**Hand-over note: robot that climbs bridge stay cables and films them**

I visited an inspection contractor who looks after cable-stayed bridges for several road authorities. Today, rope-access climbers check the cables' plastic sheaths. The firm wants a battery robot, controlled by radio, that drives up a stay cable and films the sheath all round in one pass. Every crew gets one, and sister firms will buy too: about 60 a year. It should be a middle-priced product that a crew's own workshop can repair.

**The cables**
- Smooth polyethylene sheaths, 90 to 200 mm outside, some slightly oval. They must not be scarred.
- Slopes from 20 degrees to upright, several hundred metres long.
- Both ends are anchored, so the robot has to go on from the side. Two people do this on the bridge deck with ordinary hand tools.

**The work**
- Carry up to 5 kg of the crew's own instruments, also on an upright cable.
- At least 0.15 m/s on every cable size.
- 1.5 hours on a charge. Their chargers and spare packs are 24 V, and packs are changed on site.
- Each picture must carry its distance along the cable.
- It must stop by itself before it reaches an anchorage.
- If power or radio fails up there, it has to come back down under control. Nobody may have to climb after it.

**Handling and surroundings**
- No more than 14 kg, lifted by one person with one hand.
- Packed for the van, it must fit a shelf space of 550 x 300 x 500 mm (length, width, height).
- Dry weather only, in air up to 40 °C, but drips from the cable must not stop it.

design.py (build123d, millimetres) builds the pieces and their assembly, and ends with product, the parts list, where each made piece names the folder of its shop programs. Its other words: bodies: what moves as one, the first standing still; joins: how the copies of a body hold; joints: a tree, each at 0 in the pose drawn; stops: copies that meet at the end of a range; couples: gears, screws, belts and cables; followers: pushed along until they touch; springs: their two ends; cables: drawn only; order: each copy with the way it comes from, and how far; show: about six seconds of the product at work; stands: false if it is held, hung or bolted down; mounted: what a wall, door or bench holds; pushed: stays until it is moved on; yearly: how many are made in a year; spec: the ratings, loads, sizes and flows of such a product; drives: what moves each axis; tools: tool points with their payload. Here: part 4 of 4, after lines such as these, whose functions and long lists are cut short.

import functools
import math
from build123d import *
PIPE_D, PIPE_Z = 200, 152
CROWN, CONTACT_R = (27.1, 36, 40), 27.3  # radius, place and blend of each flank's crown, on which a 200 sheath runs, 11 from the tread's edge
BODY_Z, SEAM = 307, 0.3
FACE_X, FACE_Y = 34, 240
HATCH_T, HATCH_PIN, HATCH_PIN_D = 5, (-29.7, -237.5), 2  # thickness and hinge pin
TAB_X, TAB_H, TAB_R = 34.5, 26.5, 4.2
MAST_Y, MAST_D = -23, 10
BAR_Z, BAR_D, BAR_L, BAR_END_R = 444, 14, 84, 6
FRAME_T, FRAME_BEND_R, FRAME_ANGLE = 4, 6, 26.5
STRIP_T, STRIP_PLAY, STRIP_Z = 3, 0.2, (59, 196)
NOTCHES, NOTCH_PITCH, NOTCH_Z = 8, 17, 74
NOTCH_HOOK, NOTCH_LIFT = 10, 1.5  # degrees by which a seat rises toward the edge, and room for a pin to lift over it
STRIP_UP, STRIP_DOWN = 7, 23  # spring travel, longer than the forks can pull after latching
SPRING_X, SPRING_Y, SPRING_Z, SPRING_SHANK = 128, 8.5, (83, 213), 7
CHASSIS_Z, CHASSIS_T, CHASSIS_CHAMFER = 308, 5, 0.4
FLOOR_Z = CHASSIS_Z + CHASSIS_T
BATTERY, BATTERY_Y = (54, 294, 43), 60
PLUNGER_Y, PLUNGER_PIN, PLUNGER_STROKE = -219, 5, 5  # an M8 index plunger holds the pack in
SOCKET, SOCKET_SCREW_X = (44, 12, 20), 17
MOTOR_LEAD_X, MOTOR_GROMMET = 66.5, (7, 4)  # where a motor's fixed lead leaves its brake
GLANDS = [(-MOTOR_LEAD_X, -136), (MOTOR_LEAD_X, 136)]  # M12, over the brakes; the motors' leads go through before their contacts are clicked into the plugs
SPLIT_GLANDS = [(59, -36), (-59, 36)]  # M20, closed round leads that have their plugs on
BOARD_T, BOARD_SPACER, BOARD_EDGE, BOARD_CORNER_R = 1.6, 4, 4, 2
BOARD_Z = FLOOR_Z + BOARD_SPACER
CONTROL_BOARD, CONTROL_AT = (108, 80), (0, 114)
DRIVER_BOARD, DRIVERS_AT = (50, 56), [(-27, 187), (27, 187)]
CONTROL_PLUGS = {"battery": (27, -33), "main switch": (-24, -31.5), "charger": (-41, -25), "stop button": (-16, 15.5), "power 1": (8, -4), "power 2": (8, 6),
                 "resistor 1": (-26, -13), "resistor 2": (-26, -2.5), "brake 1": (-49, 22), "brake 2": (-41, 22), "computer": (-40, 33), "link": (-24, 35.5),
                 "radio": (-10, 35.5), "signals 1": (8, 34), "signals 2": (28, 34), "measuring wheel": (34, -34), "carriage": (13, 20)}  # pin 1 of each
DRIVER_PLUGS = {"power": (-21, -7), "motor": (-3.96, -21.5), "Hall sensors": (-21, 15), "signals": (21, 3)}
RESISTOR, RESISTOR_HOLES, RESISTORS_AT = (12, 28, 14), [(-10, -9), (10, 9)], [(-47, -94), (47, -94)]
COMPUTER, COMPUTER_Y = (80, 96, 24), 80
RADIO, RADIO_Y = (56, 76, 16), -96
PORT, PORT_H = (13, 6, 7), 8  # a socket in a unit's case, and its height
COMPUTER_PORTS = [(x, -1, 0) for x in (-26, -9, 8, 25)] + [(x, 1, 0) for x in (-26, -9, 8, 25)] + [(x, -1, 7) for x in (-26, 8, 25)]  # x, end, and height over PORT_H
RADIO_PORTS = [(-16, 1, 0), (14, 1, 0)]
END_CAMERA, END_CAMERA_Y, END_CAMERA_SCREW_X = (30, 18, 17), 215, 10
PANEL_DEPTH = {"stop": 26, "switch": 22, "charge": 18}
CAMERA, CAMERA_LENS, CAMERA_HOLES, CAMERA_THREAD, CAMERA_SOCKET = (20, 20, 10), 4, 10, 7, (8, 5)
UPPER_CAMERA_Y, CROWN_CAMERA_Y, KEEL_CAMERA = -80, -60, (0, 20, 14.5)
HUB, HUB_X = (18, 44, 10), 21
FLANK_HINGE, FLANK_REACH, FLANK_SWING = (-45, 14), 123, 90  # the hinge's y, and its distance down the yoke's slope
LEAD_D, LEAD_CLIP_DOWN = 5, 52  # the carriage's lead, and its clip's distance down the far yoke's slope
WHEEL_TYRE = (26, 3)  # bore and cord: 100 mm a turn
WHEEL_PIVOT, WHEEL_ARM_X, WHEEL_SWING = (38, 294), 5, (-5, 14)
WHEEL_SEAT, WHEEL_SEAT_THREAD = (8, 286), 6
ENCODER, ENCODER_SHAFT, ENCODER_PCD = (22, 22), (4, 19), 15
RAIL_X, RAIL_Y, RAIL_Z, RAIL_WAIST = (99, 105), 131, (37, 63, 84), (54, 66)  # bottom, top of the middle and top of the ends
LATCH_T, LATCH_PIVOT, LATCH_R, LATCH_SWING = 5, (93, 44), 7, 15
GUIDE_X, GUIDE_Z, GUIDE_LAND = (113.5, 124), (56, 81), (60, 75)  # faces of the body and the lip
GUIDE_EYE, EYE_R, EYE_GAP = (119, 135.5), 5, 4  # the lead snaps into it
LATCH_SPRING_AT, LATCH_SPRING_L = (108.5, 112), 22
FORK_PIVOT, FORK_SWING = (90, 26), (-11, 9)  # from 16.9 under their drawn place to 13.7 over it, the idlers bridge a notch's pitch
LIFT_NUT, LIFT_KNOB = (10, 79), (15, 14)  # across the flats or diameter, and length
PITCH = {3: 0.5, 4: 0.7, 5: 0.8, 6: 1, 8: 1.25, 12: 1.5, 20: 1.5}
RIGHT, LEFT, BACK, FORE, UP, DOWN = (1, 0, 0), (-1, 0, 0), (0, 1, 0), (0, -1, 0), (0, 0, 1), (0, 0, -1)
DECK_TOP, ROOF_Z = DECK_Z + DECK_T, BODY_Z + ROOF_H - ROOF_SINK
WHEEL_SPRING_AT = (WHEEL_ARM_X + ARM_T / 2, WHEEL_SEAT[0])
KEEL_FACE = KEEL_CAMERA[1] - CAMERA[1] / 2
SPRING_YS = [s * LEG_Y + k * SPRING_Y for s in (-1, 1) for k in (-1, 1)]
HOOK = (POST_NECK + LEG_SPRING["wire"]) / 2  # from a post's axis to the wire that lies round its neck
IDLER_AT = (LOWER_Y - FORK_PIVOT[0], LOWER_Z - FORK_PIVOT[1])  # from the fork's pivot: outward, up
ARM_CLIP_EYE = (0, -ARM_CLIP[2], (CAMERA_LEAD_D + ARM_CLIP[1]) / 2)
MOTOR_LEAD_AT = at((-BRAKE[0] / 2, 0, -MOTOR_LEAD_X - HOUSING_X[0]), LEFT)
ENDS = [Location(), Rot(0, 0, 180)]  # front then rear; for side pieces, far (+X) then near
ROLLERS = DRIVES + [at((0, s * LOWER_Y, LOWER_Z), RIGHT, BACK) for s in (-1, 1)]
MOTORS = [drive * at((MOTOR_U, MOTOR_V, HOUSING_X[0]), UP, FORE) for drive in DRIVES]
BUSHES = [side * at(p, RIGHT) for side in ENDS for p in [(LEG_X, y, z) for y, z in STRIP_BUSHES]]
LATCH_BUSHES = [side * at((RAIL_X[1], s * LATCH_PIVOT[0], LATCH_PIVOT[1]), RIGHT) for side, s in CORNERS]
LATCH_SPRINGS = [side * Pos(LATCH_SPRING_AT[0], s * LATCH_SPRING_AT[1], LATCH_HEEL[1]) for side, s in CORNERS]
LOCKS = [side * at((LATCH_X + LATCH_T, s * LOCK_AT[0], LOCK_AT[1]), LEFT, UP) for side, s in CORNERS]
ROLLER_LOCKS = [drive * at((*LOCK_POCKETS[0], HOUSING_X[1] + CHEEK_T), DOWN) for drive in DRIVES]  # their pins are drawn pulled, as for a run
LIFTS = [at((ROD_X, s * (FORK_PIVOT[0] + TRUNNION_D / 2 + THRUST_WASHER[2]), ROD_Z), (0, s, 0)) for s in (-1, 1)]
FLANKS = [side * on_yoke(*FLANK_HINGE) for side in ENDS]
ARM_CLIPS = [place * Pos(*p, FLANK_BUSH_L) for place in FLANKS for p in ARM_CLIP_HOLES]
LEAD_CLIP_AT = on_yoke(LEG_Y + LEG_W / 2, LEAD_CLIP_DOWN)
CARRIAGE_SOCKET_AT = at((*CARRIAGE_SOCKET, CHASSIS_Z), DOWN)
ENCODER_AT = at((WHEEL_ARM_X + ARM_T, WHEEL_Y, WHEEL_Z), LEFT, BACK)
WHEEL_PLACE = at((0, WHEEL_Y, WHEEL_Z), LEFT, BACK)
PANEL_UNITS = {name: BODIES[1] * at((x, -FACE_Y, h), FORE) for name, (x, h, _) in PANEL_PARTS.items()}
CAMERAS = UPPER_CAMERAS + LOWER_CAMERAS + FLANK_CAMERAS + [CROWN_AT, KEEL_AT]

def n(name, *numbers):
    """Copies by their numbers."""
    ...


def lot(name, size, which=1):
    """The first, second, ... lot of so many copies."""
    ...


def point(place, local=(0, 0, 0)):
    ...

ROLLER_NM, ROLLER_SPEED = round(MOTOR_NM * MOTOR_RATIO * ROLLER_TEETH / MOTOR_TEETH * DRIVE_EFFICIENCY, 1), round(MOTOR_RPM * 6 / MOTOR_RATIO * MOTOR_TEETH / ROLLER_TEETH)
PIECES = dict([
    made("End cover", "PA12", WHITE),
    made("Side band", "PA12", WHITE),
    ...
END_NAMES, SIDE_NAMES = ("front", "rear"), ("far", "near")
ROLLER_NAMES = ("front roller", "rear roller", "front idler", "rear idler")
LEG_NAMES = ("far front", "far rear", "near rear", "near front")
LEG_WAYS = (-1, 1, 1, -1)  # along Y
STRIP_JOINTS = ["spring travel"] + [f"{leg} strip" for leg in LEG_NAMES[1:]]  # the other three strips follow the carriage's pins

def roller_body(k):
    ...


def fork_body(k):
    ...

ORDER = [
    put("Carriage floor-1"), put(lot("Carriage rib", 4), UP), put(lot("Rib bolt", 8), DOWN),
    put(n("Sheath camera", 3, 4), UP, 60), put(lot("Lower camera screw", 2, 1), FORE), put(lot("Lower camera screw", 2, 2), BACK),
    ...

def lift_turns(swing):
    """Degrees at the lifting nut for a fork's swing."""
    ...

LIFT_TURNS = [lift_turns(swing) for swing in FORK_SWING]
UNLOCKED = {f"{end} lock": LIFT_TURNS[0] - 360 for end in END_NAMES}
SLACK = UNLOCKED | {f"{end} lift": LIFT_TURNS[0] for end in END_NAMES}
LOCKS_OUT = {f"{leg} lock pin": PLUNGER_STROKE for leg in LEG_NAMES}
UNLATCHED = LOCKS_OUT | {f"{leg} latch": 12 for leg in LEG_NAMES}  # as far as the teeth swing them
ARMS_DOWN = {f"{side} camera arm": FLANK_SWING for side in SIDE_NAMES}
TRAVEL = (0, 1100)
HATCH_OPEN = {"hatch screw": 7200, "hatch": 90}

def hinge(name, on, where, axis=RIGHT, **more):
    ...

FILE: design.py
JOINTS = [
    # On a bridge the travel is the whole cable, and the robot leaves it sideways, with its carriage taken off
    {"name": "travel", "type": "slide", "on": "stay cable", "moves": "chassis", "at": (0, 0, PIPE_Z), "axis": BACK, "range": TRAVEL, "comes_out": True},
    *[hinge(name, on, point(place)) for name, on, place in zip(ROLLER_NAMES, ("chassis", "chassis", "front fork", "rear fork"), ROLLERS)],
    *[hinge(f"{end} motor", "chassis", point(place)) for end, place in zip(END_NAMES, MOTORS)],
    *[{"name": name, "type": "slide", "on": "chassis", "moves": f"{leg} strip", "at": point(place), "axis": UP, "range": (-STRIP_DOWN, STRIP_UP), "after": SLACK}
      for name, leg, place in zip(STRIP_JOINTS, LEG_NAMES, BUSHES[0:2] + BUSHES[4:6])],
    # The carriage hangs on all four strips alike; it is pushed up onto a thinner cable, or unlatched to come down
    {"name": "diameter setting", "type": "slide", "on": "far front strip", "moves": "carriage", "at": (0, 0, NOTCH_Z), "axis": UP,
     "range": (STRIP_Z[0] - RAIL_Z[2], (NOTCHES - 1) * NOTCH_PITCH + STRIP_UP + NOTCH_LIFT),  # as high as it rises to latch in the top notch of slack strips
     "after": {"travel": TRAVEL[1], **ARMS_DOWN, **UNLATCHED}, "holds_by": ["Latch pin-1", "Notched strip-1"], "comes_out": True},
    # A latch opens only with its lock drawn; the clamp is slackened first, and the carriage lifted out of the hooked seats
    *[hinge(f"{leg} latch", "carriage", point(place), (way, 0, 0), range=(0, LATCH_SWING), after={**SLACK, **LOCKS_OUT, "diameter setting": NOTCH_LIFT},
            holds_by=[f"Lock pin-{j}", f"Carriage rail-{(j + 1) // 2}"]) for j, (leg, way, place) in enumerate(zip(LEG_NAMES, LEG_WAYS, LATCH_BUSHES), 1)],
    *[{"name": f"{leg} lock pin", "type": "slide", "on": f"{leg} latch", "moves": f"{leg} lock pin", "at": point(place), "axis": list(-Plane(place).z_dir),
       "range": (0, PLUNGER_STROKE), "holds_by": [f"Lock pin-{j}", f"Lock body-{j}"]} for j, (leg, place) in enumerate(zip(LEG_NAMES, LOCKS), 1)],
    # A drive roller's pin rests pulled for a run, and is let in before the robot is switched off
    *[{"name": f"{end} roller lock", "type": "slide", "on": "chassis", "moves": f"{end} roller lock", "at": point(place), "axis": list(Plane(place).z_dir),
       "range": (0, PLUNGER_STROKE), "holds_by": [f"Lock pin-{k}", f"Lock body-{k}"]} for k, (end, place) in enumerate(zip(END_NAMES, ROLLER_LOCKS), 5)],
    *[hinge(f"{end} fork", "carriage", (0, s * FORK_PIVOT[0], FORK_PIVOT[1]), (s, 0, 0), range=FORK_SWING) for end, s in zip(END_NAMES, (-1, 1))],
    # A lifting nut is tightened up to a long tick and locked by its knob; the limit nut ends its travel. Its slack end is the one that is used
    *[{"name": f"{end} lift", "type": "screw", "on": "carriage", "moves": f"{end} lift", "at": point(place), "axis": (0, -s, 0), "pitch": PITCH[6], "range": LIFT_TURNS,
       "after": {"travel": TRAVEL[1], f"{end} lock": UNLOCKED[f"{end} lock"]}, "holds_by": [f"Lifting knob-{k}", f"Lifting nut-{k}"]}
      for k, (end, s, place) in enumerate(zip(END_NAMES, (-1, 1), LIFTS), 1)],
    *[{"name": f"{end} lock", "type": "screw", "on": "carriage", "moves": f"{end} lock", "at": point(place), "axis": (0, -s, 0), "pitch": PITCH[6],
       "range": (-360 * (LIFT_KNOB[1] + 1) / PITCH[6], 0), "comes_out": True} for end, s, place in zip(END_NAMES, (-1, 1), LIFTS)],
    *[hinge(f"{side} camera arm", "chassis", point(place), list(Plane(place).z_dir), range=(0, FLANK_SWING), holds_by=[f"Wave washer-{k}", f"Camera arm-{k}"])
      for k, (side, place) in enumerate(zip(SIDE_NAMES, FLANKS), 1)],
    hinge("wheel arm", "chassis", (0, *WHEEL_PIVOT), LEFT, range=WHEEL_SWING, after={"travel": TRAVEL[1]}),
    hinge("measuring wheel", "wheel arm", point(WHEEL_PLACE)),
    hinge("hatch", "chassis", (*HATCH_PIN, BODY_Z), DOWN, range=(0, 90), after={"hatch screw": HATCH_OPEN["hatch screw"]}, holds_by="hand"),
    {"name": "hatch screw", "type": "screw", "on": "chassis", "moves": "hatch screw", "at": (TAB_X, -FACE_Y, BODY_Z + TAB_H), "axis": FORE, "pitch": PITCH[3],
     "range": (0, HATCH_OPEN["hatch screw"]), "comes_out": True},
    {"name": "battery catch", "type": "slide", "on": "chassis", "moves": "battery catch", "at": (0, PLUNGER_Y, CHASSIS_Z), "axis": DOWN, "range": (0, PLUNGER_STROKE),
     "holds_by": ["Plunger pin-1", "Plunger body-1"]},
    {"name": "battery", "type": "slide", "on": "chassis", "moves": "battery", "at": (0, PLUNGER_Y, FLOOR_Z + SOCKET[2] / 2), "axis": FORE, "range": (0, BATTERY[1] + 20),
     "after": {**HATCH_OPEN, "battery catch": PLUNGER_STROKE}, "holds_by": ["Plunger pin-1", "Battery-1"], "comes_out": True},
]

BODY_COPIES = {
    "stay cable": ["Stay pipe-1"],
    **{name: roller_body(k) for k, name in enumerate(ROLLER_NAMES, 1)},
    **{f"{end} motor": [f"{name}-{k}" for name in ("Gearmotor shaft", "Motor key", "Motor pulley", "Pulley screw", "Pulley flange", "Flange screw")]
       for k, end in enumerate(END_NAMES, 1)},
    **{f"{leg} strip": n("Notched strip", j) + lot("Lower post", 2, j) + lot("Lower nut", 2, j) for j, leg in enumerate(LEG_NAMES, 1)},
    "carriage": ["Carriage floor-1", "Tie rod-1", *lot("Carriage rib", 4), *lot("Rib bolt", 8), *lot("Carriage rail", 2), *lot("Rail screw", 8),
                 *lot("Handle", 2), *lot("Handle sleeve", 2), *lot("Handle spacer", 4), *lot("Handle screw", 4), *lot("Left guide", 2), *lot("Right guide", 2), *lot("Guide screw", 8),
                 *lot("Latch bush", 4), *lot("Latch screw", 4), *lot("Latch spring", 4), *lot("Pivot bush", 4), *lot("Pivot screw", 4), *lot("Rod nut", 2), *lot("Limit nut", 2),
                 *n("Sheath camera", 3, 4, 8), *lot("Lower camera screw", 4), "Keel angle-1", "Hub-1", *lot("Angle screw", 2), *lot("Keel screw", 4)],
    **{f"{leg} latch": [f"Latch-{j}", f"Latch pin-{j}", f"Lock body-{j}"] for j, leg in enumerate(LEG_NAMES, 1)},
    **{f"{leg} lock pin": n("Lock pin", j) for j, leg in enumerate(LEG_NAMES, 1)},
    **{f"{end} roller lock": n("Lock pin", k) for k, end in enumerate(END_NAMES, 5)},
    **{f"{end} fork": fork_body(k) for k, end in enumerate(END_NAMES, 1)},
    **{f"{end} lift": [f"Lifting nut-{k}", f"Thrust washer-{k}"] for k, end in enumerate(END_NAMES, 1)},  # the washer doesn't turn with its nut
    **{f"{end} lock": n("Lifting knob", k) for k, end in enumerate(END_NAMES, 1)},
    **{f"{side} camera arm": [f"Camera arm-{k}", f"Sheath camera-{4 + k}", *lot("Flank camera screw", 2, k), *lot("Arm clip", 2, k), *lot("Clip screw", 2, k)]
       for k, side in enumerate(SIDE_NAMES, 1)},
    "wheel arm": ["Wheel arm-1", "Encoder-1", "Spring screw-2", *lot("Encoder screw", 2)],
    "measuring wheel": ["Encoder shaft-1", "Measuring wheel-1", "Wheel tyre-1", "Wheel screw-1"],
    "hatch": ["Hatch-1"], "hatch screw": ["Door screw-1"], "battery": ["Battery-1"], "battery catch": ["Plunger pin-1"],
}


def placed(steps):
    """Every copy that these steps put in."""
    return [copy for step in steps for copy in (placed(step["steps"]) if "group" in step else step["put"]) if not copy.startswith("@")]


BODY_COPIES["chassis"] = [copy for copy in placed(ORDER) if not any(copy in body for body in BODY_COPIES.values())]

JOINS = [
    *[[f"Tread-{k}", f"Roller core-{k}", "overmould"] for k in range(1, 5)],
    *[[f"Outer ring-{j}", f"Roller core-{(j + 1) // 2}", "press"] for j in range(1, 9)],
    *[[f"Latch pin-{j}", f"Latch-{j}", "press"] for j in range(1, 5)],
    *[[dowel, f"Drive housing-{k}", "press"] for k in (1, 2) for dowel in lot("Cheek dowel", 2, k)],
    ["Mast dowel-1", "Mast post-1", "press"], ["Mast pin-1", "Mast bar-1", "press"], ["Lead clip-1", "Forked frame-1", "clamp"],
    *[[dowel, f"Fork bar-{k}", "press"] for k in (1, 2) for dowel in lot("Fork dowel", 4, k)],
    *[[f"{first}-{k}", f"{second}-{k}", "glue"] for k in (1, 2)
      for first, second in (("Handle sleeve", "Handle"), ("Hinge pin", "End cover"), ("End window", "End cover"), ("Side window", "Side band"))],
    *[[pad, "Chassis-1", "glue"] for pad in lot("Heat pad", 2)],
    # The knurled inserts are melted into the nylon with a hot tip
    *[[insert, f"End cover-{k}", "press"] for k in (1, 2) for insert in lot("Cover insert", 4, k) + n("Door insert", k)],
    *[[insert, f"Shoulder panel-{k}", "press"] for k in (1, 2) for insert in lot("Foot insert", 2, k) + lot("Roof insert", 2, k)],
    *[[insert, f"Belt guard-{k}", "press"] for k in (1, 2) for insert in lot("Guard insert", 2, k)],
]

SPRINGS = [
    *[{"copy": f"Leg spring-{4 * k + j}", "from": ["chassis", point(side, (SPRING_X, y, SPRING_Z[1] + HOOK))],
       "to": [f"{LEG_NAMES[2 * k + (j > 2)]} strip", point(side, (SPRING_X, y, SPRING_Z[0] - HOOK))]} for k, side in enumerate(ENDS) for j, y in enumerate(SPRING_YS, 1)],
    *[{"copy": f"Latch spring-{j}", "from": [f"{leg} latch", point(place)], "to": ["carriage", point(place, (0, 0, LATCH_SPRING_L))]}
      for j, (leg, place) in enumerate(zip(LEG_NAMES, LATCH_SPRINGS), 1)],
    {"copy": "Wheel spring-1", "from": ["wheel arm", (*WHEEL_SPRING_AT, WHEEL_SEAT[1])], "to": ["chassis", (*WHEEL_SPRING_AT, CHASSIS_Z)]},
]


def clamp(swing):
    """Both forks swung this far by their nuts, while the leg springs keep the rollers on the cable."""
    nuts = {f"{end} {nut}": lift_turns(swing) for end in END_NAMES for nut in ("lift", "lock")}
    return {**nuts, "spring travel": round(-IDLER_AT[0] * math.sin(math.radians(swing)), 1)}


def rolled(distance):
    turn = round(math.degrees(distance / CONTACT_R))
    wheel = round(math.degrees(distance / (WHEEL_TYRE[0] / 2 + WHEEL_TYRE[1])))
    return {"travel": distance, "front roller": -turn, "rear roller": -turn, "front idler": turn, "rear idler": turn, "measuring wheel": -wheel}


def lead(d, finish, *stations):
    """A cable through stations: (x, y, z), then perhaps its direction, then its body if that is not the chassis."""
    places = [Vector(station[:3]) for station in stations]
    ways = [station[3] if len(station) > 3 else [round(v, 2) for v in (places[k + 1] - places[k - 1]).normalized()] for k, station in enumerate(stations)]
    return {"d": d, "finish": finish, "through": [[station[4] if len(station) > 4 else "chassis", station[:3], way] for station, way in zip(stations, ways)]}


def plug(name, way=DOWN, driver=None, aside_by=0):
    """The station at a plug of the control board, or of driver 1 or 2."""
    (x, y), (u, v) = (DRIVERS_AT[driver - 1], DRIVER_PLUGS[name]) if driver else (CONTROL_AT, CONTROL_PLUGS[name])
    return (x + u + aside_by, y + v, BOARD_Z + BOARD_T + 5, way)


def through_gland(place, dx=0, dy=0):
    """The stations under and over a gland."""
    return [(place[0] + dx, place[1] + dy, z, UP) for z in (CHASSIS_Z - 6, FLOOR_Z + 24)]


def panel_back(name):
    return (*point(PANEL_UNITS[name], (0, 0, -PANEL_DEPTH[name])), FORE)


def station(place, local, way, body="chassis"):
    """A station given in a piece's own coordinates."""
    return (*point(place, local), [round(v, 3) for v in Vector(point(place, way)) - place.position], body)


def camera_plug(k, body="chassis"):
    return station(CAMERAS[k - 1], (0, -CAMERA[1] / 2 - 1, 0), FORE, body)


def port(unit, k, leaving=False):
    """The station in a socket of the computer or the radio."""
    size, y, (x, end, h) = (COMPUTER, COMPUTER_Y, COMPUTER_PORTS[k]) if unit == "computer" else (RADIO, RADIO_Y, RADIO_PORTS[k])
    return (x, y + end * (size[1] / 2 - PORT[2]), DECK_TOP + PORT_H + h, (0, end if leaving else -end, 0))


def motor_lead(k, *way):
    grommet = station(MOTORS[k - 1] * MOTOR_LEAD_AT, (0, 0, MOTOR_GROMMET[1]), UP)
    return lead(6, POWER, grommet, through_gland(GLANDS[k - 1])[1], *way, plug("motor", driver=k, aside_by=4))


def side_leads(k, upper_way, flank_way):
    """From the upper and the flank camera of one side, through its split gland. Between the arm's inner clip and the gland, a free loop runs round the hinge."""
    s, arm, gland = 3 - 2 * k, f"{SIDE_NAMES[k - 1]} camera arm", SPLIT_GLANDS[k - 1]
    clips = [station(place, ARM_CLIP_EYE, LEFT, arm) for place in (ARM_CLIPS[2 * k - 1], ARM_CLIPS[2 * k - 2])]
    return [
        lead(3.5, POWER, camera_plug(k), (s * 91, s * -106, 262), (s * 81, s * -92, 283), (s * 80, s * -68, 286, (0, s, 0)), (s * 68, s * -47, 288), *through_gland(gland, s * 2, s * -2), *upper_way),
        lead(3.5, POWER, camera_plug(4 + k, arm), *clips, station(FLANKS[k - 1], (-13, -14, 19), (0, -1, 0.3)), *through_gland(gland, s * 2, s * 2), *flank_way)]


def on_carriage(*stations):
    return [(*place, way, "carriage") for *place, way in stations]


POWER, PLUS, SIGNAL = "black rubber", "red plastic", "grey plastic"
PORT_Z, HUB_END, HUB_BACK = DECK_TOP + PORT_H, HUB_X + HUB[0] / 2, KEEL_FACE + HUB[1]

# Electrics
# Rail          Source                                                 Current            Feeds
# 24 V fused    battery 10 Ah, through fuse F1 (15 A)                  7 A, 13 A peak     fuse F3, switch Q2
# 24 V logic    fuse F3 (3 A slow), main switch (3 A)                  1.5 A, 2 A braked  converters, fuses F4, F7 and F8
# 24 V stop     fuse F4 (1 A)                                          0.55 A braked      both brakes; through the stop button (1 A), coil of relay K1 and gate of Q2
# 24 V motors   soft-start switch Q2, then relay K1 (16 A)             5.4 A, 11 A peak   each driver board through its own fuse, F5 or F6 (7 A)
# 24 V computer fuse F7 (1.5 A)                                        0.9 A              video computer, and the body's seven cameras at 0.3 A a USB port
# 24 V carriage fuse F8 (0.5 A)                                        0.25 A             the hub, whose own converter (5 V, 2 A) gives its three cameras 0.9 A
# 12 V radio    converter U3 (1 A)                                     0.4 A              radio
# 5 V           converter U4 (1 A)                                     0.1 A              microcontroller, measuring wheel, status lamps
# Part                  Driver or input                          Cable
# Front, rear motor     driver 1, 2: J3 (2.7 A, 5.4 A peak)      6 mm, 3 x 0.75 mm2, from the brake straight up through a gland
# Their Hall sensors    driver 1, 2: J4                          5 cores in the motor's cable, branching off at the driver
# Their brakes          control J15, J16 (0.25 A each)           2 cores in the motor's cable, likewise
# Drivers               control J5, J6 and J11, J12              2 x 1 mm2 and a 7-core lead each; a driver's fault sets the brakes
# Braking resistors     control J7, J8, on K1's resting contact  two wires of 0.75 mm2 each
# Stop button           control J4                               3 cores; one contact opens Q2 and K1, and the other sets both brakes
# Main switch, charger  control J2; J3 with diode and fuse F2    2 x 0.75 mm2 each
# Measuring wheel       control J13                              4 cores, with a loop for the arm's swing
# Body's cameras        video computer, USB                      3.5 mm each; five through the split glands, and the two end cameras
# Carriage's cameras    hub, carriage socket; USB, control J18   one coiled lead for data and 24 V, in a clip outside the far rear leg; it unplugs under the chassis
# Video computer        control J9; J17, serial                  2 x 0.5 mm2; 3 cores: ranges in, to halt at the cable's end, and distance out, for the pictures
# Radio                 control J10; video computer, Ethernet    4 cores; a patch lead
# The brakes are set by current, and hold 16 N m against 4.6 N m upright with payload. If the pack, a fuse, the microcontroller or the radio fails, they
# let go and K1 falls back onto the resistors, so the robot creeps down by its weight, at 0.1 m/s upright. The resistors' path is tested before each start.
# It turns back by itself at a quarter charge. It climbs at 0.25 m/s on a 200 sheath, and 0.17 on one of 90.
# The covers have vents and no gaskets, and only shed splashes: the boards are varnished, and the robot is for dry weather.
CABLES = [
    *[lead(3, finish, (x, BATTERY_Y + SOCKET[1] - 2, FLOOR_Z + SOCKET[2], UP), (x + 9, 77, 347, (0.8, 0.6, 0)), plug("battery", aside_by=shift))
      for finish, x, shift in ((PLUS, 3, -5), (POWER, 8, 0))],
    lead(4, PLUS, panel_back("switch"), (-20, 180, 349), (-24, 102, 347, FORE), plug("main switch")),

    lead(4, POWER, panel_back("charge"), (-24, 206, 340), (-38, 168, 348), (-41, 108, 346, FORE), plug("charger")),
    lead(3, SIGNAL, panel_back("stop"), (0, 180, 342), (-14, 148, 342, FORE), plug("stop button")),
    lead(4, PLUS, plug("power 1", UP), (1, 130, 353, BACK), (-26, 162, 354), (-44, 175, 346), plug("power", driver=1)),
    lead(4, PLUS, plug("power 2", UP), (12, 138, 348, BACK), (8, 168, 346), plug("power", driver=2)),
    lead(2.5, SIGNAL, plug("signals 1", UP), (0, 170, 336, BACK), plug("signals", driver=1)),
    lead(2.5, SIGNAL, plug("signals 2", UP), (40, 170, 338, (0.4, 1, 0)), plug("signals", driver=2)),
    motor_lead(1, (-61, -115, 354, (0.3, 1, 0)), (-60, -80, 351), (-68, -10, 352), (-68, 60, 352), (-52, 125, 351), (-33, 152, 346)),
    motor_lead(2, (52, 141, 353, (-1, 0.5, 0)), (34, 154, 348)),
    *[lead(2.5, SIGNAL, plug("motor", UP, k, 4), plug("Hall sensors", driver=k)) for k in (1, 2)],
    lead(2.5, PLUS, plug("motor", UP, 1, 4), plug("brake 1")),
    lead(2.5, PLUS, plug("motor", UP, 2, 4), (-8, 156, 344, LEFT), plug("brake 2")),
    *[wire for k, (x, y) in enumerate(RESISTORS_AT, 1) for s in [math.copysign(1, x)] for wire in (
        lead(1.7, PLUS, (x, y + 21, FLOOR_Z + 7, BACK), (s * 32, -56, 328, BACK), (s * 32, 64, 326, BACK), (s * 20 - 10, 86, 338), plug(f"resistor {k}")),
        lead(1.7, POWER, (x, y - 21, FLOOR_Z + 7, FORE), (s * 39, y - 30, 326, (-s, 0, 0.4)), (s * 32, y - 21, 332, BACK), (s * 32, 64, 330, BACK),
             (s * 20 - 14, 86, 341), plug(f"resistor {k}", aside_by=-4)))],
    lead(3.5, SIGNAL, (*point(ENCODER_AT, (0, 0, -ENCODER[1])), RIGHT, "wheel arm"), (52, -24, 276), *through_gland(SPLIT_GLANDS[0], -2, 2),
         (53, -16, 352, BACK), (52, 14, 350, BACK), (40, 64, 344), plug("measuring wheel")),
    *side_leads(1, [(59, -32, 360), (46, -8, 378), port("computer", 2)], [(60, -22, 358), (47, 4, 374), port("computer", 3)]),
    *side_leads(2, [(-60, 30, 362), (-48, 6, 380), (-30, 4, 380), port("computer", 8)], [(-58, 24, 360), (-50, 10, 372), (-34, 12, 372), port("computer", 0)]),
    lead(3.5, POWER, camera_plug(7), (14, -38, 299, RIGHT), (42, -38, 290, RIGHT), *through_gland(SPLIT_GLANDS[0], -2, -2), (55, -34, 362), (44, -4, 384), port("computer", 10)),
    lead(3.5, POWER, camera_plug(3, "carriage"), *on_carriage((82, 12, 28, (-0.7, 0.3, -0.7)), (52, 24, KEEL_CAMERA[2], LEFT), (HUB_END, 24, KEEL_CAMERA[2], LEFT))),
    lead(3.5, POWER, camera_plug(4, "carriage"), *on_carriage((-80, -14, 27, (0.7, 0, -0.7)), (-50, -18, 15, RIGHT), (34, -18, 15, RIGHT), (52, 0, 15, BACK), (HUB_END, 17, KEEL_CAMERA[2], LEFT))),
    lead(3.5, POWER, camera_plug(8, "carriage"), *on_carriage((-2, 58, KEEL_CAMERA[2], BACK), (12, 72, KEEL_CAMERA[2], RIGHT), (26, HUB_BACK, KEEL_CAMERA[2], FORE))),
    lead(LEAD_D, POWER, *on_carriage((HUB_END, 46, KEEL_CAMERA[2], RIGHT), (84, 90, 18, (0.6, 0.8, 0.2)), (*GUIDE_EYE, GUIDE_Z[0] - 6, UP), (*GUIDE_EYE, GUIDE_Z[0] + 10, UP)),
         station(LEAD_CLIP_AT, (LEAD_D, 8, -FRAME_T - LEAD_D), FORE), station(LEAD_CLIP_AT, (LEAD_D, -8, -FRAME_T - LEAD_D), FORE),
         (84, 166, 268), (*point(CARRIAGE_SOCKET_AT, (0, 0, 5)), UP)),
    lead(3.5, POWER, (*point(CARRIAGE_SOCKET_AT, (0, 1.5, -PANEL_DEPTH["charge"])), UP), (46, 176, 348, LEFT), (14, 176, 362, (-0.3, -0.3, 1)), (22, 150, PORT_Z, FORE), port("computer", 7)),
    lead(2.5, PLUS, (*point(CARRIAGE_SOCKET_AT, (0, -2.5, -PANEL_DEPTH["charge"])), UP), (50, 162, 342, (-0.8, -0.6, 0)), (22, 143, 339, (-0.7, -0.7, -0.2)), plug("carriage")),
    lead(3.5, POWER, (0, END_CAMERA[1] / 2 - END_CAMERA_Y, PORT_Z, BACK), (-34, -145, PORT_Z, BACK), (-34, -30, PORT_Z + 6, BACK), (-11, 14, PORT_Z, BACK), port("computer", 1)),
    lead(3.5, POWER, (0, END_CAMERA_Y - END_CAMERA[1] / 2, PORT_Z, FORE), port("computer", 6)),
    lead(3.5, PLUS, plug("computer", UP), (-16, 168, 362, (0.2, 0, 1)), (-24, 150, PORT_Z, FORE), port("computer", 4)),
    lead(2.5, SIGNAL, plug("link", UP), (-9, 160, 364, UP), port("computer", 5)),
    lead(3.5, SIGNAL, plug("radio", UP), (-10, 126, 355, FORE), (-48, 62, 355), (-54, -12, 359), (-44, -31, 370), port("radio", 0)),
    lead(4, SIGNAL, port("radio", 1, True), (15, MAST_Y, PORT_Z + 3, BACK), port("computer", 9)),
]

product = {
    "name": "Stay-cable inspection robot",
    "yearly": 60,
    "pieces": PIECES,
    "bodies": BODY_COPIES,
    "joins": JOINS,
    "joints": JOINTS,
    "stops": [*[{"joint": f"{end} fork", "at": FORK_SWING[1], "between": [f"Trunnion-{k}", f"Limit nut-{k}"]} for k, end in enumerate(END_NAMES, 1)],
              *[{"joint": f"{side} camera arm", "at": swing, "between": [f"Camera arm-{k}", f"Arm stop-{k}"]} for k, side in enumerate(SIDE_NAMES, 1) for swing in (0, FLANK_SWING)]],
    "couples": [{"follows": f"{end} motor", "drive": f"{end} roller", "between": [f"Motor pulley-{k}", f"Roller pulley-{k}"], "belt": f"Belt-{k}"}
                for k, end in enumerate(END_NAMES, 1)],
    "followers": [
        *[{"joint": f"{end} fork", "between": [f"Trunnion-{k}", f"Thrust washer-{k}"], "toward": -1} for k, end in enumerate(END_NAMES, 1)],
        # The pins push these strips down, and their own springs pull them back
        *[{"joint": STRIP_JOINTS[j - 1], "between": [f"Notched strip-{j}", f"Latch pin-{j}"], "pushed": True} for j in (2, 3, 4)],
    ],
    "springs": SPRINGS,
    "cables": CABLES,
    "drives": [{"joint": f"{end} roller", "by": [f"Gearmotor-{k}", f"Gearmotor shaft-{k}"], "rated": ROLLER_NM, "peak": 2 * ROLLER_NM, "speed": ROLLER_SPEED, "brake": True}
               for k, end in enumerate(END_NAMES, 1)],
    "tools": [{"on": "Mast bar-1", "at": (0, MAST_Y, BAR_Z), "payload_kg": 5}],
    "order": ORDER,
    "show": [{"move": clamp(-3), "seconds": 0.5}, {"move": clamp(0), "seconds": 0.7}, {"move": ARMS_DOWN, "seconds": 0.8},
             {"move": rolled(560), "seconds": 2.4}, {"move": rolled(0), "seconds": 2.4}],
    "stands": False,
    "mounted": ["Stay pipe-1"],
    "spec": {
        "grams": 12000,
        "volts": 24, "watts": 160, "run_hours": 1.5,
        "loads": [{"on": "Mast bar-1", "newtons": 120, "way": UP}],  # its own weight, when it is carried by the mast
    },
}
